We make handling robots and sell them through dealers, who install and service them. The dealers ask for a six-axis industrial robot arm for tote stores, complete down to the floor, which can also take other grippers.

1. Carry 40 kg at a reach of 2.55 m, from the robot's centre line to the wrist's centre. The load's centre of mass may lie 180 mm ahead of the tool face and 100 mm off its axis.
2. In a store, move filled totes of 8 kg. They stand in a ring all round the robot, their centres 2.8 m from its centre line, their rims 0.5 to 2.5 m above the floor. No direction may be out of reach.
3. Totes are 520 × 400 mm over the rim and 190 mm high. The rim is 50 mm deep; the body under it measures at most 474 × 354 mm. A tote must not slide off, and must land within 5 mm of its place.
4. Speed: at least 150°/s on the three arm axes, and 220°/s on the three wrist axes, also together.
5. Tool face: six M10 screws on a 100 mm circle, 63 mm pilot, 8 mm dowel. Four 24 V signal wires to the upper arm.
6. It runs from our cabinet: six 400 V servo drives, 24 V for brakes, position data over RS-485. One power plug and one data plug.
7. No axis may drop when power fails. A person must be able to free each axis, only while holding its control.
8. Protection IP67; 5 to 45 °C, indoors.
9. Mean power 1.5 kW.
10. At most 800 kg in all, on at most 750 × 750 mm of floor.
11. A dealer's fitter must be able to change any motor, or the whole wrist, on site.
12. 1,500 arms a year, a part of them for tote stores. Works cost of the arm, without cabinet and tote equipment: €16,000.

The designer's answer:

**1. What the loads ask**

- Payload at the wrist: 40 × 9.81 × √(0.315² + 0.10²) = 130 Nm on axes 4 and 5, with a hand 135 mm long. Axis 6 sees 39 Nm.
- I estimate 70 kg for the lower arm, 80 for the elbow with its motors, 30 for the forearm with its shafts and 20 for the wrist. Stretched level, with 40 kg, they ask about 3,200 Nm of axis 2 and 1,030 Nm of axis 3.
- Emergency stop: axis 2 at its 8,800 Nm peak, on about 600 kg m², gives 15 rad/s². The payload, 2.69 m out, then pulls with about 2 kN, gravity included.
- At the foot, 8.8 kNm plus about 5 kN of inertia at 0.495 m make 11.3 kNm. I design for 14.

**2. Reaching the top row**

The links are 1,095 mm and √(1,270² + 175²) = 1,282 mm. With the shoulder 175 mm forward, reach is 2,552 mm. The fork holds a tote 1,195 mm beyond the wrist, so the wrist works at a radius of 1,605 mm.

A carried tote's rim stands 70 mm above the wrist. With the arm on the floor, the shoulder is 495 mm up and the wrist's place for the top row lies 2.41 m from it. The links span 2.38 m. A longer arm would add torque on axis 2, which has little to spare. An 800 mm pedestal brings the top row to 1.83 m and the bottom row to 1.67 m. The bottom row needs 80° of wrist tilt, and about 104° when the fork is drawn out from under the tote; there are 125°.

**3. Where the wrist's motors go**

Motors at the wrist would save the long shafts. But three motors of 3.6 kg, moved 1.3 m forward, add 138 Nm: axis 3 would need 1,168 of its 1,180 Nm. They stand behind the elbow instead. A hollow spindle, a tube and a shaft, one inside the other, carry axes 4, 5 and 6 forward. No cable enters the forearm, so axis 4 can turn 400° each way.

**4. Torque, axis by axis**

| Axis | Reduction | Need, Nm | Rated / peak, Nm |
|---|---|---|---|
| 1 | 34.86 × 110/25 = 153 | inertia only | 1,900 / 4,900 |
| 2 | 139 | 3,200 | 3,300 / 8,800 |
| 3 | 41 × 68/20 = 139 | 1,030 | 1,180 / 3,000 |
| 4 | 144/18 × 116/17 = 54.6 | 130 | 180 / 450 |
| 5 | 126/18 × 2 × 88/24 = 51.3 | 130 | 165 / 400 |
| 6 | 120/18 × 2 × 88/24 × 21/16 = 64.2 | 39 | 100 / 220 |

- Axes 1 to 3 use bought cycloidal reducers, whose own bearings carry the arm. Axis 1's whole peak tilts reducer 2 with 4.9 kNm; it bears 7.05.
- Three more such reducers would not shorten the wrist's shaft train, and the cost aim speaks against them. The wrist has spur and bevel gears of our own. The bevels are straight and milled, lapped in pairs and set with shims. Axis 5 keeps 6 arc minutes of play and axis 6 keeps 9.
- Spring brakes hold 45 × 139 = 6,255 Nm on axis 2 and 16 × 139.4 = 2,230 Nm on axis 3. The wrist axes hold at least 5 × 51.3 = 257 Nm.

**5. Iron below, aluminium above**

Base, frame and lower arm are ductile iron. The lower arm is a hollow casting with 8 mm walls, at about 35 MPa under axis 2's peak. Elbow and wrist housings are aluminium A356. In iron, the elbow's roughly 35 kg of castings would weigh over 90 and put axis 2 near 3.8 kNm, above its rating.

Forearm and spindle are one iron casting. A steel spindle bolted to an aluminium tube would add a joint where bending is greatest. The weakest place, the 90 mm bearing seat with its 66 mm bore, sees, short of a crash, at most axis 3's peak: 3 kNm / 50,900 mm³ = 59 MPa. Even doubled by the notch at its shoulder, that stays well under the yield point of ductile iron, over 200 MPa.

**6. A wrist held on both sides**

With axis 4 turned a quarter, the 2 kN act sideways, 315 mm ahead of axis 5. Bearings on both sides, 118 mm apart, take 630 / 0.118 = 5.3 kN each. One also takes the 2 kN endways. A hand held on one side, by two bearings 40 mm apart, would load each with 16 kN.

**7. Turning all the way round**

A fixed stop would cost axis 1 its own width. The stop pin rocks 16° either way. At 180° its near side stands 21 mm off centre where the frame's lug passes, and the lug's half width is 16 mm.

Cables rise through a fixed steel sleeve in the middle. Their 1,180 mm from the base's wall to the frame's clamp include a loop in the drum, which winds and unwinds. Further loops serve axes 2 and 3. A hatch lets a hand reach the drum.

**8. Holding totes**

Two aluminium tines with 360 mm between them pass the 354 mm body and lift the rim. Lips 12 mm high stop the tote at the tines' ends. Tote and fork ask 94 + 28 = 122 Nm of axis 5. The tines are 1,200 mm long; at that reach the fork carries 8 kg, not 40.

The pedestal is a 400 mm box column between two plates. Some of the base's M16 threads lie over the column's weld, so they are blind and it runs all round. At 14 kNm the most loaded bolts take about 18 kN each.

**9. Making the pieces**

- Castings: sand-cast, as 1,500 a year does not pay for dies in these sizes. Bores that set a gear mesh are held within 0.045 to 0.07 mm.
- Gears: 16MnCr5, turned, hobbed or milled, case-hardened, with ground seats.
- Bearing carriers, drive shafts, tool flange and cable sleeve: turned.
- Plates and brackets: laser-cut. Pedestal and fork: sawn, cut and welded.
- Bought: motors, reducers, bearings, seals, plugs, dampers. The three wrist axes use equal motors, and six equal taper roller bearings carry the three overhung bevel shafts.

**10. Cables and controls**

- One harness climbs the outside of the lower arm in clamps and enters the elbow through a split gland. The four signal wires share it as far as the turning frame; from there a separate cable brings them to a socket on the upper arm.
- A box at the base takes both plugs, and a third for the four signal wires. It holds the board that reads the motors' resolvers, its battery, and six brake buttons. Each feeds its coil only while pressed.

**11. Assembly and service**

1. Weld the pedestal. Join frame, reducer 1, base and sleeve on the bench, and bolt them on.
2. Add motor 1, reducer 2, motor 2 and the lower arm.
3. Build the upper arm and the wrist as units, each on the bench.
4. Bolt on the upper arm, then the wrist: its splines find the shafts, and eight screws hold it.
5. Leak-test and fill the five oil spaces, lay the cables, close the covers, fit the fork.

For a motor change, the fitter slings the arm and drains that oil space. Each geared motor takes its pinion out through its own hole.

**12. Check against the brief**

1. 40 kg at 2.55 m: reach met, with 2,552 mm. Torque not shown: axis 2 has 3% spare, on estimated masses. They have to be summed from the model, with cables and oil; if they ask more than 3,300 Nm, motor 2 must grow.
2. Tote ring: met for both end rows, and between them, where drawing out the fork folds axis 3 to 55° of its 75°. Full circle: met.
3. Totes held: to be tested at full speed, where the lips take about 210 N. In an emergency stop on the way up: missed, as 15 rad/s² at 2.6 m from axis 2 slow the fork by 39 m/s², four times gravity, and the tote and its goods lift off. Within 5 mm: missed after a fast swing, as the tote can slide 15 mm out to the lips and 28 mm back to a bar. Axis 5's play alone makes 2.1 mm at the tote. The fork needs a clamp, closed by springs, that holds the rim down and against the lips, with a lid that keeps the goods in; its drive and weight have to be worked out, within the 43 Nm that axis 5 has to spare.
4. Speed: met. The arm axes reach 175°/s, with motor 1 at 4,474 of its 4,500 rpm. All wrist axes at 220°/s ask 4,390 of motor 6's 5,000 rpm. Their single top speeds, 250, 250 and 360°/s, cannot all be used together.
5. Tool face and signal wires: met, with six M10 on 100 mm, a 63 mm pilot, an 8 mm dowel and four wires.
6. Cabinet: met, with one power plug and one data plug. The signal wires have a socket of their own.
7. Brakes: met. Release by hand: met while the cabinet gives 24 V; in a full power failure, missed. The cabinet needs a battery that then feeds the brake buttons.
8. IP67 and temperature: to be tested. The drum is open below and drains; the connector box is sealed off from it.
9. 1.5 kW: to be tested.
10. Mass: met by estimate, about 700 of 800 kg. Floor: met, 640 × 640 mm; above it, the plugs and the turning frame reach further out.
11. Service: met.
12. Cost: not costed; parts and hours have to be added up against the €16,000 before release. Straight bevels, equal wrist motors and sand castings serve it.

Weak spots:

- A stop at axis 2's full peak tilts reducer 1 with about 10 kNm, above its 8.82. The controller must limit that stop, or the supplier must allow it as a rare load.
- A full-speed run into the elbow's stop may, by estimate, load the housing to its strength. Housing, forearm and dampers are inspected after any crash. As a broken housing would drop the forearm and its load, the controller must also slow axis 3 ahead of its stops, and the cabinet's stop circuit must trip in time if it does not. Deeper dampers would not do: about 150 kg m² at 3.05 rad/s bring 0.7 kJ, and a block of this size takes, by estimate, 0.1.
- Axis 2 brings 2.8 kJ to its own dampers at full speed, and axis 1 no less to its stop pin, which has none. Both axes need the same speed limit and stop circuit, and the strength of their stops has to be worked out.

Open points:

- The masses on axis 2, the costing, the tests of points 8 and 9, the speed limit near the stops of axes 1 to 3 and the strength of those stops, the battery for the brake buttons and the answer on reducer 1 hold up the release of every arm. The model that follows still lacks the speed limit and its stop circuit, the limit on axis 2's stop and the battery.
- The tote clamp, not yet in the model that follows, holds up the fork only. With it, the landing within 5 mm has to be measured.

design.py (build123d, millimetres) builds the pieces and their assembly, and ends with product, the parts list, where each made piece names the folder of its shop programs. Its other words: bodies: what moves as one, the first standing still; joins: how the copies of a body hold; joints: a tree, each at 0 in the pose drawn; stops: copies that meet at the end of a range; couples: gears, screws, belts and cables; followers: pushed along until they touch; order: each copy with the way it comes from, and how far; show: about six seconds of the product at work; stands: false if it is held, hung or bolted down; mounted: what a wall, door or bench holds; pushed: stays until it is moved on; part_of: the larger machine; carries: the load of its use; yearly: how many are made in a year; spec: the ratings, loads, sizes and flows of such a product; drives: what moves each axis; tools: tool points with their payload; harnesses: wires and cables with their ends, holds and runs, cut to length; tolerances: datums, sizes and fits that matter, by piece. Part 1 of 5:

FILE: design.py
"""Six-axis industrial robot arm, 40 kg at 2.55 m, on its pedestal, with a fork for totes.


Turned pieces lie along their own z, which counts from their shaft's datum; keys and tooth 1 lie on +x."""
import math
from bisect import bisect
from collections import namedtuple
from functools import cache
from itertools import accumulate

from build123d import *


# ---------------------------------------------------------------- axes
PEDESTAL_HEIGHT = 800
SHOULDER_X, SHOULDER_Z = 175, 495
LOWER_ARM, ELBOW_OFFSET, FOREARM, HAND = 1095, 175, 1270, 135
POSE = (0, -2.5, 66.5, 0, -64, 0)
RANGES = ((-180, 180), (-90, 150), (-180, 75), (-400, 400), (-125, 120), (-400, 400))
SPEEDS = (175, 175, 175, 250, 250, 360)

# ---------------------------------------------------------------- kinds of feature
WAYS = {"+X": (1, 0, 0), "-X": (-1, 0, 0), "+Y": (0, 1, 0), "-Y": (0, -1, 0), "+Z": (0, 0, 1), "-Z": (0, 0, -1)}
PITCH = {3: 0.5, 4: 0.7, 5: 0.8, 6: 1, 8: 1.25, 10: 1.5, 12: 1.75, 16: 2, 20: 1.5, 36: 1.5}  # M20 and M36 are fine
CLEAR = {3: 3.4, 4: 4.5, 5: 5.5, 6: 6.6, 8: 9, 10: 11, 12: 13.5, 16: 17.5}
SEAT_M6 = 12
LEAD_IN = 0.5
EDGE_BREAK, SEAT_STOCK = 0.3, 2  # the mill breaks the edges of each faced pad and joint, and cuts screw seats so deep into the cast skin
TIGHT, SMALL_TIGHT, CUP_TIGHT = 0.012, 0.01, 0.03  # bearing seats, k5, and m5 on the smallest; drawn cups in R6 bores, and small taper cups in aluminium
THIN_TIGHT, WARM_TIGHT = 0.02, 0.09  # the thin rings of axis 5, and cups in iron and steel; the forearm's cups, which go into the heated case and still grip at 40 K over the room
# Wheels are pressed on, so that they have no play, and keys back up each fit. Bore: the shaft's ground seat
PRESSED = {14: 14.035, 18: 18.03, 22: 22.05, 24: 24.065, 28: 28.055, 78: 78.05}
SLIP = 0.01  # the motors' pinions slide in by hand, g5 in H6; a key drives them, and a screw clamps their shoulder on the shaft's end
CORD, WRIST_CORD, SQUEEZED = 2, 3, 0.8  # O-rings, and the share of its thickness that rubber keeps
CIRCLIPS = {12: (11.5, 1, 3.3), 24: (22.9, 1.2, 4.4), 25: (23.9, 1.2, 4.4), 30: (28.6, 1.5, 5), 32: (33.7, 1.2, 5.4), 55: (58, 2, 6.8)}  # DIN 471 and 472: groove, thickness, lug
SYNC_MARK = (12, 3, 1.5)  # notches that stand in line at each axis' zero
CUT = Mode.SUBTRACT

# way: out of the face; kind: drill, tap, ream (blind), each also with " through"; seat (flat floor, cut from depth above it); bore; recess; groove
Holes = namedtuple("Holes", "way at d depth kind runout", defaults=["drill through", 2])  # runout: pitches drilled past a blind thread
# steps of (diameter, up to z); ramps are long lead-ins: (diameter, at z, deep, long)
Round = namedtuple("Round", "start outside inside ramps", defaults=[(), ()])
Teeth = namedtuple("Teeth", "module count start end play angle", defaults=[20])  # play: the mesh's backlash, half off each gear
Bevel = namedtuple("Bevel", "module count mate face")
Key = namedtuple("Key", "shaft width height sunk start length")  # DIN 6885 A
Gasket = namedtuple("Gasket", "outline at d thick windows", defaults=[()])  # at, d: its holes
Motor = namedtuple("Motor", "side length circle screw pilot shaft nose socket rotor")
Reducer = namedtuple("Reducer", "output length case flange flange_from flange_to circle screw bore")


def ring(radius, count, first=0.0, centre=(0, 0)):
    return arc(radius, [first + 360 * k / count for k in range(count)], centre)


def arc(radius, angles, centre=(0, 0)):
    return [(centre[0] + radius * math.cos(math.radians(a)), centre[1] + radius * math.sin(math.radians(a))) for a in angles]


def corners(du, dv, centre=(0, 0)):
    return [(centre[0] + a * du / 2, centre[1] + b * dv / 2) for a, b in ((1, 1), (-1, 1), (-1, -1), (1, -1))]


def turn(points, angle):
    c, s = math.cos(math.radians(angle)), math.sin(math.radians(angle))
    return [(p[0] * c - p[1] * s, p[0] * s + p[1] * c, *p[2:]) for p in points]


def holes(way, level, points, *sizes):
    """Holes in the face at that level; points are (y, z), (x, z) or (x, y)."""
    k = "XYZ".index(way[1])
    return Holes(way, [(*p[:k], level, *p[k:]) for p in points], *sizes)


def on(point, way, spin=0):
    """A place with its z along way."""
    return Plane(point, (0, 1, 0) if way[1] == "X" else (1, 0, 0), WAYS[way]).location * Rot(0, 0, spin)


def centres(a, b):
    return a.module * (a.count + b.count) / 2


def tip(teeth):
    return teeth.module * (teeth.count + 2)


def spline(module, count, start, end):
    """Hobbed involute spline, a close sliding fit."""
    return Teeth(module, count, start, end, 0.02, 25)


def spline_bore(teeth):
    return teeth.module * (teeth.count - 1.5)


# ---------------------------------------------------------------- bought drives
MOTOR_1 = Motor(side=142, length=264, circle=165, screw=10, pilot=110, shaft=34, nose=16, socket=20, rotor=78)
MOTOR_2 = Motor(side=174, length=252, circle=200, screw=12, pilot=114, shaft=32, nose=58, socket=0, rotor=96)
MOTOR_3 = Motor(side=130, length=176, circle=145, screw=8, pilot=110, shaft=28, nose=15, socket=17, rotor=72)
WRIST_MOTOR = Motor(side=80, length=150, circle=90, screw=5, pilot=70, shaft=22, nose=13, socket=14, rotor=44)
MOTOR_FLANGE, MOTOR_PILOT, ROTOR_THREAD = 14, 3, 16
MOTOR_1_BOX = (96, 62)  # its connection box: wide, long
REDUCER_1 = Reducer(output=250, length=100, case=280, flange=347, flange_from=36, flange_to=62, circle=316, screw=12, bore=100)
REDUCER_2 = Reducer(output=222, length=131, case=252, flange=295, flange_from=40, flange_to=70, circle=276, screw=12, bore=52)
REDUCER_3 = Reducer(output=160, length=80, case=186, flange=221, flange_from=10, flange_to=30, circle=204, screw=10, bore=32)
CASE_SCREWS = 16
OUTPUT_1 = ring(92, 9, 20)
OUTPUT_2 = arc(85, [group + step for group in (90, 210, 330) for step in (-19, 0, 19)])
OUTPUT_3 = arc(62, [group + step for group in (270, 30, 150) for step in (-20, 0, 20)])


def case_ring(reducer, centre=(0, 0)):
    return ring(reducer.circle / 2, CASE_SCREWS, 180 / CASE_SCREWS, centre)


def motor_ring(motor, centre=(0, 0)):
    return ring(motor.circle / 2, 4, 45, centre)


# ---------------------------------------------------------------- gears
# The wrist's gears are lapped in pairs at assembly, and graded shims set each bevel mesh. In all, axis 5 has 6 and axis 6 has 9 arc minutes of play.
MOTOR_PLAY, OUTPUT_PLAY, BEVEL_PLAY = 0.1, 0.1, 0.03
WIDE_PLAY = 0.12  # the centres of motors 3 and 5 are held less closely
CENTRE_GEAR, PINION_1_TEETH = Teeth(2, 110, 104, 122, MOTOR_PLAY), Teeth(2, 25, 29, 51, MOTOR_PLAY)
GEAR_3_TEETH, PINION_3_TEETH = Teeth(1.5, 68, 83, 101, WIDE_PLAY), Teeth(1.5, 20, 27, 48, WIDE_PLAY)
GEAR_4_TEETH, IDLER_TEETH = Teeth(1.5, 116, 106, 136, OUTPUT_PLAY), Teeth(1.5, 17, 104, 138, OUTPUT_PLAY)
IDLER_WHEEL_TEETH, PINION_4_TEETH = Teeth(1, 144, 76, 88, MOTOR_PLAY), Teeth(1, 18, 25, 39, MOTOR_PLAY)
GEAR_5_TEETH, PINION_5_TEETH = Teeth(1, 126, 60, 72, WIDE_PLAY), Teeth(1, 18, 41, 55, WIDE_PLAY)
GEAR_6_TEETH, PINION_6_TEETH = Teeth(1, 120, 42, 54, MOTOR_PLAY), Teeth(1, 18, 23, 37, MOTOR_PLAY)
TILT_TEETH, SLEEVE_TEETH = Teeth(2, 88, 67, 83, OUTPUT_PLAY), Teeth(2, 24, 66.5, 83.2, OUTPUT_PLAY)
TRANSFER_TEETH, CROSS_TEETH = Teeth(2, 88, 84.5, 94.5, OUTPUT_PLAY), Teeth(2, 24, 84.25, 95, OUTPUT_PLAY)
WHEEL_5, BEVEL_5 = Bevel(2.5, 32, 16, 12), Bevel(2.5, 16, 32, 12)
WHEEL_6, BEVEL_6 = Bevel(1.75, 30, 15, 9.5), Bevel(1.75, 15, 30, 9.5)
FLANGE_WHEEL, FLANGE_BEVEL = Bevel(3.5, 21, 16, 15), Bevel(3.5, 16, 21, 15)
BEVEL_TIP, BEVEL_ROOT = 0.9, 1.2  # in modules, from the pitch cone
COUPLING_5, COUPLING_6 = spline(0.6, 38, 123, 143), spline(0.4, 27, 158, 172)  # greased
REDUCTIONS = (34.86, 139, 41)

# ---------------------------------------------------------------- pedestal
PEDESTAL_X = -15
TOP_PLATE, FLOOR_PLATE = (620, 590, 30), (640, 640, 20)
PLATE_CHAMFER = 1.5  # round both faces of each plate
COLUMN, COLUMN_WALL, COLUMN_CORNER = 400, 10, 20
COLUMN_LENGTH = PEDESTAL_HEIGHT - TOP_PLATE[2] - FLOOR_PLATE[2]
ANCHORS, ANCHOR_HOLE, DRAIN = corners(540, 540) + ring(270, 4), 17.5, 100
POST, POST_WALL, POST_CORNER, POST_AT = (60, 30, 185), 2, 4, (-95, 276)

# ---------------------------------------------------------------- base
FEET, FOOT_TOP, FOOT_TIP, FOOT_CIRCLE, BASE_WIDTH = (0, 120, 240), 33, 290, 252, 512
FOOT_BOLTS = [p for a in FEET for p in turn([(FOOT_CIRCLE, -24), (FOOT_CIRCLE, 24)], a)]
FOOT_EYE = (FOOT_CIRCLE + 20, 0)  # a screw closes this thread for a lashing eye
GUIDE_PINS, GUIDE_DEPTH = arc(FOOT_CIRCLE, FEET[1:]), 22
GUIDE_SLOT, GUIDE_CORNER = (12.05, 14), 5  # the second pin only clocks the base
BASE_SEAT, BASE_TOP, BASE_CEILING, FLOOR_SEAT, FLOOR_D, SOLE = 152, 156, 124, 14, 412, 3
DRUM = [(0, 0), (222, 0), (220, 97, 8), (203, 126, 8), (142, 143, 4), (140, BASE_TOP), (0, BASE_TOP)]
DRUM_ROOM = [(0, -1), (186, -1), (186, 30), (211, 36, 4), (210, 94, 6), (196, 116, 6), (135, 130, 4), (122, BASE_CEILING - 2), (0, BASE_CEILING - 2)]
BASE_RIBS = [side * a for side in (1, -1) for a in (30, 50, 70, 90, 110)]
BOX_FACE, BOX_WIDTH, BOX_TOP = -268, 310, 174
# A wall and a split cable entry seal the connector box from the drum, which is open to the sleeve and drains through its floor
BOX_BACK, BOX_WALL = -226, 12
ENTRY, ENTRY_AT, ENTRY_WINDOW, ENTRY_SCREWS = (120, 58, 17), (-62, 78), (86, 36), (103, 32)
# Beside the entry a forearm passes the wall, to lay, grease and renew the harness's loop while the robot stands
HAND_HOLE, HATCH, HATCH_AT = (102, 97, 20), (126, 121, 4), (65, 97.5)
HATCH_SCREWS = corners(106, 101, HATCH_AT)
STOP_X, STOP_PIVOT, STOP_SWING, STOP_SOCKET, STOP_RIM, STOP_TOP = 205, 62, 16, (58, 112), 122, 226
LID_SCREWS = corners(286, 142, (0, 91))
FLOOR_SCREWS, FLOOR_DRAINS = ring(197, 6, 30), ring(178, 3, 60)
SLEEVE_SCREWS, SLEEVE_BORE, SEAT_RING = ring(44, 3, 60), 66, 80
BASE_EARTH, EARTH_THREAD = (-20, 128), 10
OIL_DRAIN, DRAIN_AT = Rot(0, 0, FEET[2]), (162, 0, 140)  # from a well round the sleeve, under reducer 1
DRAIN_HOLES = {"plug": Holes("+X", [DRAIN_AT], 20, 13, "tap"), "gallery": Holes("+X", [DRAIN_AT], 14, DRAIN_AT[0] - SLEEVE_BORE / 2)}
BASE_HOLES = {
    "pilot": holes("+Z", BASE_TOP, [(0, 0)], REDUCER_1.output, BASE_TOP - BASE_SEAT, "bore"),
    "sleeve": holes("+Z", BASE_SEAT, [(0, 0)], SLEEVE_BORE, 31, "bore through"),
    "oil well": holes("+Z", BASE_SEAT, [(0, 0)], 72, 20, "recess"),
    "bolt seats": holes("+Z", FOOT_TOP, FOOT_BOLTS, 32, 4, "seat"),
    "eye seat": holes("+Z", FOOT_TOP, [FOOT_EYE], 20, 4, "seat"),
    "eye": holes("+Z", FOOT_TOP, [FOOT_EYE], 12, 23, "tap"),
    "output": holes("+Z", BASE_SEAT, OUTPUT_1, CLEAR[16], 30),
    "extra stops": holes("+Z", 142, arc(186, BASE_RIBS), 8, 10, "tap"),
    "bolts": holes("-Z", 0, FOOT_BOLTS, CLEAR[16], FOOT_TOP + 2),
    "floor": holes("-Z", SOLE, [(0, 0)], FLOOR_D + 2, FLOOR_SEAT - SOLE, "bore"),
    "sleeve seat": holes("-Z", BASE_CEILING - 2, [(0, 0)], 106, 2, "bore"),
    "O-ring seat": holes("-Z", BASE_CEILING, [(0, 0)], SLEEVE_BORE + 2.7 * CORD, SQUEEZED * CORD, "recess"),
    "output seats": holes("-Z", BASE_CEILING, OUTPUT_1, 26, 4, "seat"),
    "guide pin": holes("-Z", 0, GUIDE_PINS[:1], 12, GUIDE_DEPTH, "ream"),
    "floor screws": holes("-Z", FLOOR_SEAT, FLOOR_SCREWS, 6, 12, "tap"),
    "sleeve screws": holes("-Z", BASE_CEILING, SLEEVE_SCREWS, 6, 13, "tap"),
    "lid screws": holes("-X", BOX_FACE, LID_SCREWS, 6, 13, "tap"),
    "entry screws": holes("-X", BOX_BACK, corners(*ENTRY_SCREWS, ENTRY_AT), 5, BOX_WALL, "tap through"),
    "hatch screws": holes("-X", BOX_BACK, HATCH_SCREWS, 6, 10, "tap"),
    "earth": holes("-X", BOX_BACK, [BASE_EARTH], 4, EARTH_THREAD, "tap"),
    "earth point": holes("+X", FOOT_TIP, [(24, FOOT_TOP / 2)], 8, 16, "tap"),
    "pivot": holes("+X", STOP_X + STOP_SOCKET[0] / 2, [(0, STOP_PIVOT)], 16, STOP_SOCKET[0], "ream through"),
}
MAIN_BUNDLE, UPPER_BUNDLE, USER_CONDUIT = 29, 23, 16
SLEEVE = Round(0, [(102, 6), (65.9, 34), (65, 200)], [(57, 200)])
SLEEVE_FOOT = BASE_CEILING - SLEEVE.outside[0][1]
GROMMET = Round(-18, [(SLEEVE.inside[0][0], 0), (72, 3)], [(50, 3)])  # one lines each mouth of the sleeve, and the harness turns freely in them
SLEEVE_HOLES = holes("-Z", 0, SLEEVE_SCREWS, CLEAR[6], SLEEVE.outside[0][1])
STOP_PIN = Round(-22, [(36, STOP_TOP - STOP_PIVOT)])

# ---------------------------------------------------------------- connector lid and boards
LID_BACK, LID_WALL, LID_WIDTH, LID_BOTTOM, ROOF_END, LID_FLANGE = -372, 5, 304, 8, -386, 10
LID_GASKET, LID_SPACER = 6, (6.4, 10, 4)  # closed-cell foam, squeezed down to its spacers
LID_FACE = BOX_FACE - LID_SPACER[2]
POWER_AT, POWER_CUTOUT, POWER_SCREWS = (29, 52), (86, 36), (103, 32)  # heavy-duty bulkhead housing, size 16B
SIGNAL_AT, USER_AT = (-112, 88), [(98, 96), (-62, 126)]
BRAKE_BOARD, BRAKE_BOARD_AT = (124, 42), (62, 142)
MEASURING_BOARD, MEASURING_BOARD_AT = (76, 160), (-320, -48)
BOARD_T, BOARD_MARGIN, STANDOFF = 2, 8, 8
BRAKE_AMPS = (0.8, 1, 0.75, 0.45, 0.45, 0.45)
BUTTONS, BUTTON_WINDOW = [-40 + 16 * k for k in range(6)], (94, 24)
GUARD_RIM = [(k * (BRAKE_BOARD[0] - BOARD_MARGIN) / 4, side * (BRAKE_BOARD[1] - BOARD_MARGIN + 2) / 2) for k in (-1, 0, 1) for side in (1, -1)]  # screws between the board's four
BATTERY, BATTERY_AT, EARTH_AT = (56, 36, 20), (-322, 104), (-290, 58, 24)


def board_holes(board, centre=(0, 0)):
    return corners(board[0] - BOARD_MARGIN, board[1] - BOARD_MARGIN, centre)


LID_HOLES = {
    "screws": holes("+X", LID_FACE, LID_SCREWS, CLEAR[6], LID_FLANGE),
    "seats": holes("-X", LID_FACE - LID_FLANGE, LID_SCREWS, SEAT_M6, SEAT_STOCK, "seat"),
    "power screws": holes("-X", LID_BACK, corners(*POWER_SCREWS, POWER_AT), 4, LID_WALL, "tap through"),
    "round sockets": holes("-X", LID_BACK, [SIGNAL_AT, *USER_AT], 20, LID_WALL, "tap through"),
    "guard rim": holes("-X", LID_BACK, [(BRAKE_BOARD_AT[0] + u, BRAKE_BOARD_AT[1] + v) for u, v in GUARD_RIM], 3, LID_WALL, "tap through"),
    "brake board": holes("-X", LID_BACK, board_holes(BRAKE_BOARD, BRAKE_BOARD_AT), CLEAR[3], LID_WALL),
    "measuring board": holes("-Z", LID_BOTTOM, board_holes(MEASURING_BOARD, MEASURING_BOARD_AT), CLEAR[3], LID_WALL),
    "battery": holes("-Z", LID_BOTTOM, [(BATTERY_AT[0] + s * 34, BATTERY_AT[1]) for s in (1, -1)], 4, LID_WALL, "tap through"),
    "earth": Holes("+Z", [EARTH_AT], 4, EARTH_THREAD, "tap"),
}

# ---------------------------------------------------------------- frame
AXIS_2 = (SHOULDER_X, SHOULDER_Z)
FRAME_SEAT, SKIRT, FRAME_TOP, MOTOR_1_FACE = BASE_SEAT + REDUCER_1.flange_to, 188, 316, 305
MOTOR_1_AT = (-centres(CENTRE_GEAR, PINION_1_TEETH), 0)
OUTPUT_2_Y, RIM_Y, MOTOR_2_FACE = -115, -88, 47
SHOULDER_SEAT = OUTPUT_2_Y + REDUCER_2.flange_to
BELL = [(0, SKIRT), (182, SKIRT), (180, 288, 34), (60, 303), (0, 303)]
BELL_ROOM = [(0, SKIRT - 1), (176, SKIRT - 1), (176, FRAME_SEAT - 3), (136, FRAME_SEAT - 3), (136, 248), (158, 256, 4), (154, 280, 10), (60, 286), (0, 286)]
SHOULDER = [(0, RIM_Y), (186, RIM_Y, 5), (190, 4, 8), (180, 17, 6), (156, 19, 6), (148, 37, 10), (0, 37)]
NECK = [(40, 270), (40, 400), (345, 430), (268, 275, 20), (236, 247, 12), (150, 244)]
EAR_TOP = 688
EAR = [(-34, 285), (-20, EAR_TOP, 30), (170, EAR_TOP), (60, 285)]
CLAMP_SPAN, LARGE_HEIGHT, CLAMP_HEIGHT, STACKED_HEIGHT = 44, 44, 40, 20  # each cable block is two halves, drawn as one
TOP_CLAMP, REAR_CLAMP, SIDE_CLAMP = (-5, 112, 364), (-214, 0, 272), (20, -186, 262)
TOP_FILLER = (62, 105)  # axis 1 is filled here, over its gears
TIE_EYE = (28, 12, 13)  # cast eyes for the harness's ties: long, wide, high
BELL_EYES = [Rot(0, 0, angle) * on((181, 0, z), "+X") for angle, z in ((223, 258), (248, 252))]
FRAME_HOLES = {
    "seat 1": holes("-Z", FRAME_SEAT - 3, [(0, 0)], REDUCER_1.flange + 3, 3, "recess"),
    "pilot 1": holes("-Z", FRAME_SEAT, [(0, 0)], REDUCER_1.case, 40, "bore"),
    "case 1": holes("-Z", FRAME_SEAT, case_ring(REDUCER_1), 12, 22, "tap"),
    "seal": holes("-Z", BELL_ROOM[-1][1], [(0, 0)], 85, 10, "bore"),
    "motor 1 pilot": holes("+Z", MOTOR_1_FACE, [MOTOR_1_AT], MOTOR_1.pilot, 5, "bore"),
    "pinion 1": holes("+Z", MOTOR_1_FACE - 5, [MOTOR_1_AT], 62, 47, "bore"),
    "motor 1": holes("+Z", MOTOR_1_FACE, motor_ring(MOTOR_1, MOTOR_1_AT), 10, 13.5, "tap"),
    "top clamp": holes("+Z", TOP_CLAMP[2], [(TOP_CLAMP[0] + s * CLAMP_SPAN / 2, TOP_CLAMP[1]) for s in (1, -1)], 6, 13, "tap"),
    "seat 2": holes("-Y", SHOULDER_SEAT - 3, [AXIS_2], REDUCER_2.flange + 3, 3, "recess"),
    "pilot 2": holes("-Y", SHOULDER_SEAT, [AXIS_2], REDUCER_2.case, 49, "bore through"),
    "case 2": holes("-Y", SHOULDER_SEAT, case_ring(REDUCER_2, AXIS_2), 12, 19, "tap"),
    "side clamp": holes("-Y", SIDE_CLAMP[1], arc(CLAMP_SPAN / 2, (115, 295), SIDE_CLAMP[::2]), 6, 13, "tap"),
    "motor 2 pilot": holes("+Y", MOTOR_2_FACE, [AXIS_2], MOTOR_2.pilot, 5, "bore"),
    "input 2": holes("+Y", MOTOR_2_FACE - 5, [AXIS_2], 62, 22, "bore through"),
    "motor 2": holes("+Y", MOTOR_2_FACE, motor_ring(MOTOR_2, AXIS_2), 12, 19, "tap"),
    "plug seats": holes("+Y", 36, arc(120, (90, 270), AXIS_2), 32, 4, "seat"),
    "plugs": holes("+Y", 36, arc(120, (90, 270), AXIS_2), 20, 16, "tap through"),
    "filler seat": holes("+Y", 186, [(0, 266)], 32, 4, "seat"),
    "filler": holes("+Y", 186, [(0, 266)], 20, 36, "tap through"),
    "top filler": holes("+Z", MOTOR_1_FACE, [TOP_FILLER], 20, 25, "tap through"),
    "equipment": holes("+Y", 34, [(28, 618)], 8, 16, "tap"),
    "rear clamp": holes("-X", REAR_CLAMP[0], [(0, REAR_CLAMP[2] + s * CLAMP_SPAN / 2) for s in (1, -1)], 6, 13, "tap"),
}

# ---------------------------------------------------------------- lower arm
ARM_WALL, ARM_LUG = 8, -80
# Between its hubs the arm is cranked in toward axis 1.
ARM_ROWS = [(s, -half, half, outer, inner, (4, 4.5), widest) for s, half, outer, inner, widest in (
    (-136, 136, -208, -126, -172), (10, 136, -218, -126, -172), (110, 131, -224, -126, -172), (195, 126, -220, -119, -166), (300, 118, -211, -84, -146),
    (550, 104, -211, -94, -150), (735, 93, -217, -110, -163), (960, 83, -229, -129, -172), (1085, 90, -228, -129, -172), (1185, 90, -222, -129, -172))]
ARM_ENDS = dict(start=(136, "z"), end=(90, "z"))
ARM_PLANE = Plane((0, 0, 0), (0, 0, 1), (0, 1, 0))
AXIS_3 = (0, LOWER_ARM)
OUTPUT_3_Y, HUB_PILOT, ARM_SEAT = -122, 5, -140
ARM_CLAMPS = {(36, -235, 130): 0, (30, -233, 940): -35}  # and how each is turned
ARM_BOSSES = [(0, -216, 455), (0, -225, 786)]
ARM_EARTH = (0, -225, 185)
ARM_EYES = [on(p, "-Y", 90) for p in ((22, -212, 280), (22, -211, 495), (24, -218, 755))]
ARM_SEAM = (18, 2)  # band along the parting, front and rear: wide, high
ARM_WINDOW, FRONT_PAD = (-5, 590), (113, -160, 440)
DAMPER_2, DAMPER_3 = (48, 44, 56), (36, 36, 22)
DAMPER_2_SEAT, DAMPER_3_SEAT, DAMPER_LEAN = -122, -127, 18.5
DAMPERS_2, DAMPERS_3 = arc(223, (90 - DAMPER_LEAN, 90 + DAMPER_LEAN)), arc(152, (270 + DAMPER_LEAN, 270 - DAMPER_LEAN), AXIS_3)
ELBOW_BOLTS = [(x, LOWER_ARM + z) for x, z in OUTPUT_3]
ARM_HOLES = {
    "pilot 2": holes("+Y", OUTPUT_2_Y + HUB_PILOT, [(0, 0)], REDUCER_2.output, HUB_PILOT, "bore"),
    "pilot 3": holes("+Y", OUTPUT_3_Y + HUB_PILOT, [AXIS_3], REDUCER_3.output, HUB_PILOT, "bore"),
    "output 2": holes("+Y", OUTPUT_2_Y, OUTPUT_2, CLEAR[16], 28),
    "output 3": holes("+Y", OUTPUT_3_Y, ELBOW_BOLTS, CLEAR[12], 21),
    "dampers 2": holes("+Y", DAMPER_2_SEAT, DAMPERS_2, 6, 13, "tap"),
    "dampers 3": holes("+Y", DAMPER_3_SEAT, DAMPERS_3, 6, 13, "tap"),
    "seats 2": holes("-Y", ARM_SEAT, OUTPUT_2, 26, 4, "seat"),
    "seats 3": holes("-Y", ARM_SEAT, ELBOW_BOLTS, 20, 4, "seat"),
    "lifting seat": holes("-Y", -219, [(0, LOWER_ARM + 28)], 20, 8, "seat"),
    "lifting": holes("-Y", -219, [(0, LOWER_ARM + 28)], 16, 24, "tap"),
    "clamps": Holes("-Y", [(u, y, v) for (x, y, z), a in ARM_CLAMPS.items() for u, v in ring(CLAMP_SPAN / 2, 2, a, (x, z))], 6, 13, "tap"),
    "equipment": Holes("-Y", ARM_BOSSES, 8, 16, "tap"),
    "earth": Holes("-Y", [ARM_EARTH], 4, EARTH_THREAD, "tap"),
    "front pad": Holes("+X", [FRONT_PAD], 6, 13, "tap"),
}

# ---------------------------------------------------------------- arm housing, gear case, elbow cover
HOUSING_BACK, MOTOR_WALL, CASE_SPLIT, CASE_FLOOR, CASE_FRONT, NOSE_END = 20, 36, 128, 144, 176, 290
HOUSING_SIDE, HOUSING_WALL, SKIRT_WALL, COVER_WALL, COVER_FLANGE = -102, 8, 6.5, 4.5, 8
# The cover's joint is one flat, machined ring. It slants back from the left side, and so passes behind the boss of reducer 3.
JOINT_SLANT = 30
JOINT = Pos(HOUSING_BACK - 2, 216, 0) * Rot(0, 0, -JOINT_SLANT)
COVER_GASKET, COVER_SPACER = 2.5, (6.4, 12, 1.6)  # closed-cell foam, squeezed down to the washers that lie in its holes
WRIST_MOTOR_FACE, MOTOR_3_FACE, ELBOW_SEAT = 18, 8, OUTPUT_3_Y + REDUCER_3.flange_to
SHAFT_BEARING, SHAFT_SHOULDER = MOTOR_WALL - 10, 3  # the bearing that locates the drive shaft lies between a shoulder and a circlip, behind a cap
WELL, WELL_CORNER, WELL_DEPTH, WELL_WALL = 94, 15, 32, 7  # motor 4 stands in a well, close to the idler wheel
MOTOR_3_PAD, MOTOR_3_BACK = 134, -5  # the pad is cored from behind
INPUT_3_JOURNAL = 105  # where the outer bearing of gear 3 starts
INPUT_3_BOSS = OUTPUT_3_Y + INPUT_3_JOURNAL
AXIS_4 = (0, ELBOW_OFFSET)
MOTOR_3_AT = (-centres(GEAR_3_TEETH, PINION_3_TEETH), 0)
IDLER_AT, = arc(centres(GEAR_4_TEETH, IDLER_TEETH), [35], AXIS_4)
WRIST_MOTORS = [*arc(centres(IDLER_WHEEL_TEETH, PINION_4_TEETH), [-53], IDLER_AT), *arc(centres(GEAR_5_TEETH, PINION_5_TEETH), [110], AXIS_4),
                *arc(centres(GEAR_6_TEETH, PINION_6_TEETH), [-49], AXIS_4)]
MOTOR_SEATS = [(WRIST_MOTOR_FACE + sunk, *p) for sunk, p in zip((WELL_DEPTH, 0, 0), WRIST_MOTORS)]
SIDE_PLUGS, BOSS_SCREW = [(58, 262), (58, 208)], (110, -60, -22)
CASE_OUTLINE = [(HOUSING_SIDE, 42), (20, 42), (198, 160), (198, 299), (165, 332), (-69, 332), (HOUSING_SIDE, 299)]
CASE_FACE = [(-92, 66), (14, 66), (142, 168), (142, 280), (122, 302), (-66, 302), (-92, 280)]
NOSE = [(0, 160), (118, 160), (118, 174), (104, 184, 10), (98, 230), (88, NOSE_END), (0, NOSE_END)]
# sections across x: x, y from, y to, z from, z to, cut corner
UPPER_LOBE = [(HOUSING_BACK, HOUSING_SIDE, 198, 42, 332, 33), (-20, -101, 197, 46, 331, 33), (-60, -100, 195, 50, 329, 33), (-98, -99, 193, 55, 325, 33), (-130, -96, 189, 60, 314, 34),
              (-156, -90, 183, 66, 290, 34), (-173, -80, 173, 74, 254, 32), (-182, -62, 155, 88, 216, 24)]
LOWER_LOBE = [(HOUSING_BACK, -56, 216, -120, 176, 28), (-110, -54, 211, -114, 130, 26), (-198, -38, 170, -44, 92, 26)]
LOWER_BOX = [LOWER_LOBE[0], (72, -56, 214, -119, 172, 28), (98, -44, 192, -96, 130, 24)]
CASE_SCREWS_AT = [(183, 290), (183, 168), (105, 116), (14, 58), (-86, 72), (-87, 292), (0, 317), (132, 317)]
CASE_DOWELS, DOWEL_DEPTH = [(185, 235), (-88, 235)], 14  # they guide the case before the bearings enter their bores
DOWEL_SLOT, DOWEL_CORNER = (10, 8.05), 3.5  # the second dowel only clocks the case, in a slot that points at the first
# (y, z) on the joint: its outer and inner edge, and each screw with the way out of the wall that it stands in
JOINT_EDGE = [(-1, -92, 18), (-33, -119, 18), (-266, -114, 30), (-307, -68, 24), (-307, 62), (-319, 63, 10), (-352, 100, 18), (-352, 251, 24), (-317, 307, 20), (-256, 323, 150),
              (-170, 329, 300), (-62, 331, 24), (-21, 299, 20), (-21, 160), (-1, 147, 16)]
JOINT_WINDOW = [(-13, -86, 12), (-38, -107, 12), (-260, -102, 20), (-295, -63, 14), (-295, 74, 6), (-313, 75, 6), (-340, 105, 10), (-340, 254, 14), (-314, 296, 12), (-254, 311, 140),
                (-170, 317, 300), (-66, 319, 14), (-33, 293, 10), (-33, 153, 6), (-13, 140, 6)]
COVER_SCOOPS = {**dict.fromkeys([(-31, 284), (-31, 186), (-11, 72), (-11, -72)], (1, 0)), **dict.fromkeys([(-76, -108), (-215, -105)], (0, -1)),
                **dict.fromkeys([(-294, 49), (-339, 165)], (-1, 0)), **dict.fromkeys([(-275, 308), (-150, 318)], (0, 1))}
COVER_SCREWS, COVER_BOSS = list(COVER_SCOOPS), 21
RIM_DEPTH, RIM_SWELL, THREAD_BOSS, BOSS_LAND = 19, 3.5, 14, 4  # the housing's rim feeds its slim screw bosses, each with a thin land for the gasket
CABLE_PLATE, CABLE_PLATE_AT, CABLE_PAD, GLAND_AT = (164, 80, 6), (86, -38), 102, (46, -40)
PLATE_SCREWS = [(CABLE_PLATE_AT[0] + u, CABLE_PLATE_AT[1] + v) for u in (-73, 0, 73) for v in (-31, 31)]
USER_BRACKET = [(-98, 0, 5), (12, 22, 5), (12, 50, 5), (-24, 68, 5), (-98, 102, 5)]
BRACKET_FACE, BRACKET_SCREWS, BRACKET_T = 212, [(-62, 72), (-22, 54)], 3
BRACKET_HOLES, BRACKET_TIES = [(-78, 46), (-82, 22), (1, 36)], [(-62, 54), (-91, 9)]
CASE_BOSSES, CASE_BOSS_FACE = [(42, 296), (98, 296)], 188
COVER_NOTCHES = [((-361, 152), 55), ((-316, 49), 42)]  # round the screws in the rear edge of each lobe: middle on the joint, width
COVER_FLUTES = Pos(4, 202, 0) * Rot(0, 0, -10)  # the lower scoops on the left run out slowly
COVER_DEPTH, HOUSING_DEPTH = 156, 294  # from the joint to a flat on the furthest edge, on which each lies to be faced
COVER_DIMPLES = [Pos(-128, y, -99.7) * Rot(0, 218.5, 0) for y in (-2, -16)]
SKIRT_DIMPLES, SKIRT_LUG = [on((-75, -99.5, 165), "-Y"), on((-30, -100.5, 215), "-Y")], (-22, -113)
# One block round the boss stops both of the elbow's dampers; its front end reaches past the gear case's joint.
ELBOW_STOP = [(113, 27), (168, 39, 3), (168, 72, 20), (CASE_SPLIT, 126, 20), *[(*p, 4) for p in arc(172, [62])], *arc(116, (62, 46, 30))]
STOP_STRAP = [(94, -68), (156, 26, 20), (156, 40), (94, 40)]  # ties that end to the boss, under the damper's path
ELBOW_STOP_FACE, STOP_WALL = -123, 15  # the side wall is thicker behind it
HOUSING_HOLES = {
    "flange room": holes("-Y", HOUSING_SIDE, [(0, 0)], REDUCER_3.flange + 2, ELBOW_SEAT - HOUSING_SIDE, "bore"),
    "pilot": holes("-Y", ELBOW_SEAT, [(0, 0)], REDUCER_3.case, 48, "bore"),
    "case 3": holes("-Y", ELBOW_SEAT, case_ring(REDUCER_3), 10, 23, "tap"),
    "input bearing": holes("-Y", INPUT_3_BOSS, [(0, 0)], 42, 12.4, "bore"),  # with end float
    "input relief": holes("-Y", INPUT_3_BOSS + 13.5, [(0, 0)], 32, 2, "seat"),
    "motor 3 pilot": holes("+Y", MOTOR_3_FACE, [MOTOR_3_AT], MOTOR_3.pilot, 4, "bore"),
    "pinion 3": holes("+Y", MOTOR_3_FACE - 4, [MOTOR_3_AT], 40, 18, "bore through"),
    "motor 3": holes("+Y", MOTOR_3_FACE, motor_ring(MOTOR_3, MOTOR_3_AT), 8, 18, "tap"),
    "plug seats": holes("+Y", 197, SIDE_PLUGS, 32, 3, "seat"),
    "plugs": holes("+Y", 197, SIDE_PLUGS, 20, 9, "tap through"),
    "motor pilots": Holes("-X", MOTOR_SEATS, WRIST_MOTOR.pilot, 4, "bore"),
    "pinions": Holes("+X", [(x + MOTOR_WALL - WRIST_MOTOR_FACE, y, z) for x, y, z in MOTOR_SEATS], 25, 18),
    **{f"motor {axis}": holes("-X", x, motor_ring(WRIST_MOTOR, centre), 5, 13, "tap") for axis, (x, *centre) in enumerate(MOTOR_SEATS, 4)},
    "shaft bearing": holes("-X", WRIST_MOTOR_FACE, [AXIS_4], 32, MOTOR_WALL - WRIST_MOTOR_FACE, "bore"),
    "circlip": holes("-X", SHAFT_BEARING - CIRCLIPS[32][1] - 0.1, [AXIS_4], CIRCLIPS[32][0], CIRCLIPS[32][1] + 0.1, "groove"),
    "shaft": holes("+X", MOTOR_WALL + SHAFT_SHOULDER, [AXIS_4], 28, SHAFT_SHOULDER + 1, "recess"),
    "idler bearing": holes("+X", MOTOR_WALL, [IDLER_AT], 32, 9, "bore"),
    "idler relief": holes("+X", MOTOR_WALL - 10, [IDLER_AT], 26, 2, "seat"),
    "case screws": holes("+X", CASE_SPLIT, CASE_SCREWS_AT, 8, 23, "tap"),
    "dowels": holes("+X", CASE_SPLIT, CASE_DOWELS, 8, 12, "ream"),
    "plug 3 seat": holes("+X", 102, [(-24, 0)], 32, 3, "seat"),
    "plug 3": holes("+X", 102, [(-24, 0)], 20, 15, "tap through"),
    "spare seat": holes("+X", BOSS_SCREW[0], [BOSS_SCREW[1:]], 12, 7, "seat"),
    "spare": Holes("+X", [BOSS_SCREW], 6, 10, "tap"),
    "plate screws": holes("+X", CABLE_PAD, PLATE_SCREWS, 6, 12, "tap through"),
}
JOINT_THREADS = holes("-X", 0, COVER_SCREWS, 6, 12, "tap")
CASE_SEAT = CASE_SPLIT + 20
REAR_CUP, FRONT_CUP = 179, 243  # backs of the two taper roller bearings
CASE_HOLES = {
    "rear bearing": holes("-X", CASE_FLOOR, [AXIS_4], 125 - WARM_TIGHT, REAR_CUP - CASE_FLOOR, "bore"),
    "idler bearing": holes("-X", CASE_FLOOR, [IDLER_AT], 26 - CUP_TIGHT, 17.4, "bore"),  # needle bearing and thrust washer, with end float
    "screws": holes("-X", CASE_SPLIT, CASE_SCREWS_AT, CLEAR[8], 23),
    "dowel": holes("-X", CASE_SPLIT, CASE_DOWELS[:1], 8, DOWEL_DEPTH, "ream"),
    "seal": holes("+X", NOSE_END, [AXIS_4], 150, 13, "bore"),
    "front bearing": holes("+X", NOSE_END - 13, [AXIS_4], 140 - WARM_TIGHT, NOSE_END - 13 - FRONT_CUP, "bore"),
    "seats": holes("+X", CASE_SEAT, CASE_SCREWS_AT, 16, 4, "seat"),
    "boss seats": holes("+X", CASE_BOSS_FACE, CASE_BOSSES, 16, 3, "seat"),
    "equipment": holes("+X", CASE_BOSS_FACE, CASE_BOSSES, 8, 13, "tap"),
    "bracket": holes("+X", BRACKET_FACE, BRACKET_SCREWS, 6, 13, "tap"),
}

# ---------------------------------------------------------------- forearm and wrist; x counts from axis 5
WRIST_SPLIT, TUBE_FLANGE, CHEEK_GAP, GEAR_FLOOR, GEAR_FACE, CAP_FACE, SIDE_PAD = -240, 24, 45, -65, -80, 116, 85
CROSS_X = -centres(TILT_TEETH, SLEEVE_TEETH)
TUBE_END, CROSS_AT = FOREARM + WRIST_SPLIT, FOREARM + CROSS_X
WRIST_NECK = [(WRIST_SPLIT, -78, 78, -77, 77, 27), (-170, -78, 78, -80, 80, 25), (-90, -78, 77, -85, 85, 24), (0, -76, 72, -88, 88, 22)]
SUPPORT_CHEEK = [(0, 30), (88, 30), (93, 58, 20), (89, 80, 20), (70, 106, 8), (44, CAP_FACE), (0, CAP_FACE)]
GEAR_CHEEK, GEAR_ROOM, LOBE, LOBE_ROOM, SWEPT_RADIUS = 106, 93, 66, 53.5, 138
WRIST_SCREWS, SCOOP_SCREWS = [(-62, 34), (-34, 62), (-62, -34), (-34, -62), (34, -62), (62, -34)], [(65, 30), (55, 46)]
SCOOP_SEAT, SCOOP_CORNER, SCOOP_SUNK = (12, 22), 4.5, 7  # the seat of each scoop screw is milled from the side, to so far past its axis
SCOOP_SEATS = [(WRIST_SPLIT + TUBE_FLANGE + SCOOP_SEAT[0] / 2, y - SCOOP_SUNK, z) for y, z in SCOOP_SCREWS]
GEAR_COVER_SCREWS = arc(99.5, (20, 58, 302, 340)) + [(x, side * z) for x, z in ((-58.5, 84), (-102, 67.5)) for side in (1, -1)] + arc(59.5, (125, 180, 235), (CROSS_X, 0))
CARRIER_PILOT, CARRIER_BODY = 98, 90
# Both bevel wheels, on their shafts, are a cartridge that is built and set on the bench; its screws lie clear of the tilt gear
CROSS_BORE, CROSS_FLANGE, CROSS_SEAT, CROSS_BOSS = 83, 102, 59, 17
CROSS_SCREWS = arc(46.5, (62, 120, 180, 240, 298))
BEVEL_ROOM, SUPPORT_BOSS = (-33, 64), 67
TILT_BEARING, SUPPORT_BEARING = 53, 54  # their shoulders, from the wrist's middle
WRIST_HOLES = {
    "pilot": holes("-X", WRIST_SPLIT, [(0, 0)], CARRIER_PILOT, 6, "bore"),
    "carrier": holes("-X", WRIST_SPLIT + 6, [(0, 0)], CARRIER_BODY, 32, "bore"),
    "screws": holes("-X", WRIST_SPLIT, WRIST_SCREWS, 8, 19, "tap"),
    "scoop screws": holes("-X", WRIST_SPLIT, SCOOP_SCREWS, CLEAR[8], TUBE_FLANGE + SEAT_STOCK),
    "tilt bearing": holes("-Y", GEAR_FLOOR, [(0, 0)], 115 - THIN_TIGHT, -GEAR_FLOOR - TILT_BEARING, "bore"),
    "tilt seal": holes("-Y", -TILT_BEARING, [(0, 0)], 100, TILT_BEARING - CHEEK_GAP, "bore through"),
    "cross flange": holes("-Y", GEAR_FLOOR, [(CROSS_X, 0)], CROSS_FLANGE + 1, -GEAR_FLOOR - CROSS_SEAT, "recess"),
    "cross carrier": holes("-Y", -CROSS_SEAT, [(CROSS_X, 0)], CROSS_BORE, CROSS_SEAT + BEVEL_ROOM[0], "bore through"),
    "cross screws": holes("-Y", -CROSS_SEAT, [(CROSS_X + x, z) for x, z in CROSS_SCREWS], 5, 11, "tap"),
    "cross bearing": holes("-Y", CROSS_BOSS, [(CROSS_X, 0)], 32, 11, "bore"),  # with end float
    "cover screws": holes("-Y", GEAR_FACE, GEAR_COVER_SCREWS, 5, 12, "tap"),
    "cap": holes("+Y", CAP_FACE, [(0, 0)], 80, 13, "bore through"),
    "support bearing": holes("+Y", SUPPORT_BOSS, [(0, 0)], 78 - THIN_TIGHT, SUPPORT_BOSS - SUPPORT_BEARING, "bore"),
    "support seal": holes("+Y", SUPPORT_BEARING, [(0, 0)], 72, SUPPORT_BEARING - CHEEK_GAP, "bore through"),
    "plug": holes("+Y", SIDE_PAD, [(-142, 32)], 20, 22, "tap through"),
    "equipment": holes("+Y", SIDE_PAD, [(-142, 8), (-142, -42)], 6, 10, "tap"),
    "spare": holes("+Y", SIDE_PAD, [(-142, -26)], 6, 10, "tap"),
}
GEAR_COVER_ROOF, GEAR_COVER_SEAT, GEAR_COVER_TOP = -98, -101, -104  # the raw roof clears the gears by 3, and 3 of metal lie between it and each seat
GEAR_COVER_HOLES = {
    "screws": holes("+Y", GEAR_FACE, GEAR_COVER_SCREWS, CLEAR[5], GEAR_FACE - GEAR_COVER_TOP),
    "seats": holes("-Y", GEAR_COVER_SEAT, GEAR_COVER_SCREWS, 10, 6, "seat"),
}
TILT_SIDE, TILT_BACK, TILT_NOSE = 43, -38, 113
TRUNNION_SCREWS = arc(36, [side * a for side in (1, -1) for a in (58, 79.5, 100.5, 122)])
STUB_SCREWS = arc(22, (70, 110, 250, 290))
TILT_HOLES = {
    "gear room": holes("-X", TILT_BACK, [(0, 0)], 78, 76, "bore"),
    "rear bearing": holes("-X", 38, [(0, 0)], 55 - THIN_TIGHT, 24, "bore"),
    "seal": holes("+X", TILT_NOSE, [(0, 0)], 72, 8, "bore"),
    "front bearing": holes("+X", TILT_NOSE - 8, [(0, 0)], 68 - THIN_TIGHT, 21, "bore"),
    "trunnion": holes("-Y", -TILT_SIDE, [(0, 0)], 62, 22, "bore through"),
    "trunnion screws": holes("-Y", -TILT_SIDE, TRUNNION_SCREWS, 6, 11.5, "tap"),
    "stub": holes("+Y", TILT_SIDE, [(0, 0)], 24, 9, "ream through"),
    "stub screws": holes("+Y", TILT_SIDE, STUB_SCREWS, 6, 15, "tap through"),
}

# ---------------------------------------------------------------- shafts and gear blanks
def pinion_blank(motor, start, stalk, teeth, *inside):
    """A ground shank, with a relief before its shoulder."""
    shank = [(motor.socket - SLIP, motor.nose - 2), (motor.socket - 0.6, motor.nose)]
    return Round(start, [*shank, *stalk[:-1], (stalk[-1], teeth.start), (tip(teeth), teeth.end)], [*inside[:-1], (inside[-1], teeth.end)])


PINION_1, PINION_1_KEY = pinion_blank(MOTOR_1, -14, [30], PINION_1_TEETH, (9, 42), 15), Key(MOTOR_1.socket, 6, 6, 3.5, -11, 22)
PINION_3, PINION_3_KEY = pinion_blank(MOTOR_3, -10, [24], PINION_3_TEETH, (6.5, 40), 11), Key(MOTOR_3.socket, 5, 5, 3, -7.5, 18)
PINION_4, PINION_5, PINION_6 = (pinion_blank(WRIST_MOTOR, -5, [(18, collar), 15], teeth, CLEAR[5]) for collar, teeth in ((17, PINION_4_TEETH), (29, PINION_5_TEETH), (15.5, PINION_6_TEETH)))
WRIST_PINION_KEY = Key(WRIST_MOTOR.socket, 4, 4, 2.5, -3, 14)  # a low key, as the shank is hollow
GEAR_3, GEAR_3_KEY = Round(83, [(tip(GEAR_3_TEETH), 101)], [(22, 101)]), Key(22, 6, 6, 3.5, 84, 18)
GEAR_4, GEAR_4_KEY = Round(106, [(tip(GEAR_4_TEETH), 136), (96, 150)], [(78, 150)]), Key(78, 10, 8, 5, 109, 40)  # a low key, as the spindle is hollow
GEAR_5, GEAR_5_KEY = Round(60, [(tip(GEAR_5_TEETH), 72), (44, 88), (40, 96)], [(30, 96)]), Key(30, 5, 5, 3, 66, 28)  # likewise
GEAR_6, GEAR_6_KEY = Round(MOTOR_WALL, [(22, 37), (25, 42), (tip(GEAR_6_TEETH), 54)], [(14, 54)]), Key(14, 5, 5, 3, 37, 16)
IDLER_WHEEL, IDLER_KEY = Round(76, [(tip(IDLER_WHEEL_TEETH), 88), (34, 100)], [(18, 100)]), Key(18, 6, 6, 3.5, 77, 22)
IDLER_SHAFT = Round(27, [(15 + TIGHT, 36), (17.9, 75), (PRESSED[18], 100), (21.5, 104), (tip(IDLER_TEETH), 138), (21.5, 143), (20, 160)])
# The lock nut clamps gear 4, the rear cone and a spacer solid against the spindle's shoulder. The spacer is ground to suit, for the preload.
SPINDLE_SHOULDER = 183
SPINDLE_SPACER = Round(REAR_CUP - 0.5, [(88, SPINDLE_SHOULDER)], [(80.1, SPINDLE_SHOULDER)])
SPINDLE = Round(91, [(75, 104), (72, 107), (PRESSED[78], 151), (80 + TIGHT, SPINDLE_SHOULDER), (88, 239), (90 + TIGHT, 275), (108, 277), (120, NOSE_END + 1.5)], [(55, 93.85), (58, 96), (55, 109), (50, 117)])
TUBE_SKIN = [(0, NOSE_END + 1.5), (87, NOSE_END + 1.5), (85, 325, 12), (72, 350, 30), (62, 378, 60), (57, 520, 400), (55, TUBE_END - TUBE_FLANGE - 6), (59, TUBE_END - TUBE_FLANGE + 2), (0, TUBE_END - TUBE_FLANGE + 2)]
TUBE_ROOM = [(0, 80), (23, 80), (23, 150), (33, 200), (33, 296), (62, 310, 6), (62, 344, 10), (54, 378, 40), (50, 520, 400), (49, 975), (43, 995), (43, TUBE_END + 10), (0, TUBE_END + 10)]
TUBE_HOLES = {
    "screws": holes("+Z", TUBE_END, WRIST_SCREWS, CLEAR[8], TUBE_FLANGE),
    "scoop screws": holes("+Z", TUBE_END, SCOOP_SCREWS, 8, TUBE_FLANGE, "tap through"),
}
# Each coupling's socket is broached into a groove, and leaves end float.
SOCKET_5, SOCKET_6 = (teeth._replace(start=CROSS_AT - teeth.end, end=CROSS_AT - teeth.start) for teeth in (COUPLING_5, COUPLING_6))
# A funnel before each socket leads the wrist's spline in, and a guide ring keeps the shaft's end in the middle of the tube.
TUBE_TIP, SHAFT_TIP, GUIDE_RING, GUIDE_AT = SOCKET_5.end + 6, SOCKET_6.end + 3.5, (15.7, 20.7, 5.5), SOCKET_6.start - 16
TUBE_TRACK, SHAFT_TRACK = (35, 118), (16, 65)  # under the seals: induction-hardened and plunge-ground
DRIVE_TUBE = Round(55.5, [(29.98, 58.4), (28.6, 60), (30 + TIGHT, 109), TUBE_TRACK, (36, TUBE_TIP)],
                   [(24, 63), (21, SOCKET_5.start - 6), (25.5, SOCKET_5.start), (spline_bore(SOCKET_5), SOCKET_5.end), (24.5, TUBE_TIP)], ramps=[(24.5, TUBE_TIP, 3.5, 5.5)])
DRIVE_SHAFT = Round(SHAFT_BEARING - 2.6, [(11.9, SHAFT_BEARING - 1.1), (CIRCLIPS[12][0], SHAFT_BEARING + 0.1), (12 + SMALL_TIGHT, MOTOR_WALL), (PRESSED[14], GEAR_6_TEETH.end), SHAFT_TRACK,
                                          (18, GUIDE_AT), (GUIDE_RING[0], GUIDE_AT + GUIDE_RING[2] + 0.1), (18, SHAFT_TIP)],
                    [(0, SOCKET_6.start - 4), (12.5, SOCKET_6.start), (spline_bore(SOCKET_6), SOCKET_6.end), (12.2, SHAFT_TIP)], ramps=[(12.2, SHAFT_TIP, 1.5, 3)])

# Pieces with bevel teeth count z from the apex of their cones. Each overhung shaft runs in two taper roller bearings, back to back.
MESH_SHIM, CONE = 0.5, 15  # shims and thrust washers are picked from graded sets; width of a 32005
INPUT_CUPS, SLEEVE_CUPS, TRANSFER_CUPS = (61, 89.5), (47.5, 50.5), (58, 61)  # their backs
CUP_SEAT = 47 - CUP_TIGHT
CONE_SPACER = Round(0, [(30, 4)], [(25.1, 4)])  # ground to suit, for the preload
BEVEL_5_SHANK = Round(30.6, [(30, INPUT_CUPS[0] - CONE - MESH_SHIM), (25 + TIGHT, INPUT_CUPS[1] + CONE + MESH_SHIM), (23.9, 106.3), (24.99, 113), (21.2, COUPLING_5.start), (tip(COUPLING_5), COUPLING_5.end)],
                      [(16 - TIGHT, 42), (14, 129), (16 - TIGHT, COUPLING_5.end)])
BEVEL_6_SHANK = Round(18.6, [(18, 29.1), (12, 143.1), (11.5, 144.3), (12, 150), (9.7, COUPLING_6.start), (tip(COUPLING_6), COUPLING_6.end)])
WHEEL_5_END = SLEEVE_CUPS[0] - CONE - MESH_SHIM
# Wheel 5 has two opposite keys, sunk low as the sleeve is hollow. A graded circlip before it keeps the preload of the sleeve's bearings.
WHEEL_5_HUB, WHEEL_5_KEY, WHEEL_5_KEYS = Round(18.4, [(56, WHEEL_5_END)], [(24, WHEEL_5_END)]), Key(24, 5, 5, 2.5, 19, 12), (0, 180)
SLEEVE_START, CROSS_WASHER = 15.6, (15.1, 28, 1)
# Wheel 6 nests in wheel 5 and over that circlip, with its hub toward the apex, and is pressed on to a feeler gauge.
WHEEL_6_HUB, WHEEL_6_KEY = Round(-7, [(24, 17.4)], [(14, SLEEVE_START - CROSS_WASHER[2]), (35, 17.4)]), Key(14, 4, 4, 2.5, -5, 18)
PINION_SLEEVE = Round(SLEEVE_START, [(23.9, WHEEL_5_HUB.start - CIRCLIPS[24][1]), (CIRCLIPS[24][0], WHEEL_5_HUB.start + 0.2), (PRESSED[24], WHEEL_5_END - 0.8), (23.7, WHEEL_5_END + 0.5),
                                     (25 + TIGHT, SLEEVE_CUPS[1] + CONE), (33, SLEEVE_TEETH.start), (tip(SLEEVE_TEETH), SLEEVE_TEETH.end)], [(15.5, SLEEVE_TEETH.end - 16), (21 - TIGHT, SLEEVE_TEETH.end)])
CROSS_SHAFT = Round(-CROSS_BOSS - 10, [(12 + SMALL_TIGHT, -CROSS_BOSS), (13.9, WHEEL_6_HUB.start - 1), (PRESSED[14], SLEEVE_START - 0.6), (15, CROSS_TEETH.start), (tip(CROSS_TEETH), CROSS_TEETH.end)])
CROSS_CARRIER = Round(34, [(CROSS_BORE - 0.01, CROSS_SEAT), (CROSS_FLANGE, -GEAR_FLOOR)], [(CUP_SEAT, SLEEVE_CUPS[0]), (41, SLEEVE_CUPS[1]), (CUP_SEAT, -GEAR_FLOOR)])
# The seal tracks of axis 5 pass freely through their bearings, and a cone opens each lip.
GEAR_TRACK, SUPPORT_TRACK, SEAL_RAMP = 85, 58, (2, 5)
TILT_GEAR = Round(40, [(61.98, TILT_SIDE), (GEAR_TRACK, TILT_BEARING - 0.5), (90 + TIGHT, 66), (97, TILT_TEETH.start), (tip(TILT_TEETH), TILT_TEETH.end)],
                  [(54, 43), (47 - THIN_TIGHT, TRANSFER_CUPS[0]), (41, TRANSFER_CUPS[1]), (47 - THIN_TIGHT, TILT_TEETH.end)], ramps=[(GEAR_TRACK, TILT_SIDE, *SEAL_RAMP)])
TRUNNION_SEAT = 73
TRANSFER_GEAR, TRANSFER_KEY = Round(TRANSFER_CUPS[1] + CONE, [(44, TRANSFER_TEETH.start), (tip(TRANSFER_TEETH), TRANSFER_TEETH.end), (44, 98)], [(22, 98)]), Key(22, 6, 6, 3.5, 76.5, 20)
FLANGE_BEVEL_SHANK = Round(27.1, [(34, TRANSFER_CUPS[0] - CONE - MESH_SHIM), (25 + TIGHT, TRANSFER_GEAR.start - 0.5), (PRESSED[22], 97), (18.4, 99), (20, 105)])
FLANGE_WHEEL_HUB, FLANGE_KEY = Round(22, [(50, 45 - MESH_SHIM)], [(28, 45 - MESH_SHIM)]), Key(28, 8, 7, 4, 24, 20)
TILT_SHIM, FLANGE_SHIM = (60.2, 66, 0.5), (10.2, 22, 1)  # picked from graded sets, to preload the bearings of axes 5 and 6
SUPPORT_STUB = Round(39, [(23.98, TILT_SIDE), (SUPPORT_TRACK, SUPPORT_BEARING - 0.5), (60 + TIGHT, SUPPORT_BEARING + 10 + TILT_SHIM[2]), (66, 69)], ramps=[(SUPPORT_TRACK, TILT_SIDE, *SEAL_RAMP)])
CARRIER = Round(46, [(60, 92), (CARRIER_BODY + 0.05, 122), (CARRIER_PILOT - 0.04, 134)], [(CUP_SEAT, INPUT_CUPS[0]), (41, INPUT_CUPS[1]), (CUP_SEAT, 113), (72, 134)])  # it goes into the warmed housing
LIGHTENING = {"gear 4": (ring(66, 8, 22.5), 22), "gear 5": (ring(41, 6, 30), 22), "idler": (ring(44, 6, 30), 25), "tilt": (ring(64, 10, 18), 22)}

TOOL_FLANGE = Round(FLANGE_WHEEL_HUB.start + FLANGE_SHIM[2], [(PRESSED[28], 44.7), (30 + TIGHT, 64), (34, 82), (40 + TIGHT, 103), (50, 115), (76, 120), (125, HAND)], [(0, HAND - 8), (63, HAND)])
TOOL_SCREWS, TOOL_DOWEL = ring(50, 6), arc(50, [90])
FLANGE_HOLES = {
    "screws": holes("+Z", HAND, TOOL_SCREWS, 10, 15, "tap through"),
    "dowel": holes("+Z", HAND, TOOL_DOWEL, 8, 10, "ream"),
    "swivel": holes("+Z", HAND - 8, [(0, 0)], 6, 14, "tap"),
    "sync mark": holes("+X", TOOL_FLANGE.outside[-1][0] / 2, [(0, HAND - 7.5)], 3, 1, "drill"),
    "end screw": holes("-Z", TOOL_FLANGE.start, [(0, 0)], 10, 24, "tap"),
}

# ---------------------------------------------------------------- fork and tote; x counts from the flange
FORK_TUBE, TINE_WALL, BAR_WALL, FORK_CORNER, FORK_SPAN = (30, 40), 3, 4, 5, 390
STEM, STEM_WALL, STEM_LENGTH = (60, 40), 4, 120
FORK_HUB = Round(-6, [(62.96, 0), (125, 15)], [(25, 15)])
FORK_BACK = 15 + STEM_LENGTH
TINE_LENGTH, BRACE_X = 1200, 780
TINE_CAP, TINE_LIP = 3, 12  # the caps keep the tote on the tines as the arm swings
TOTE, TOTE_X, TOTE_RIM = (520, 400, 190), 1060, 50
TOTE_KG, GOODS_KG = 1.5, 6.5
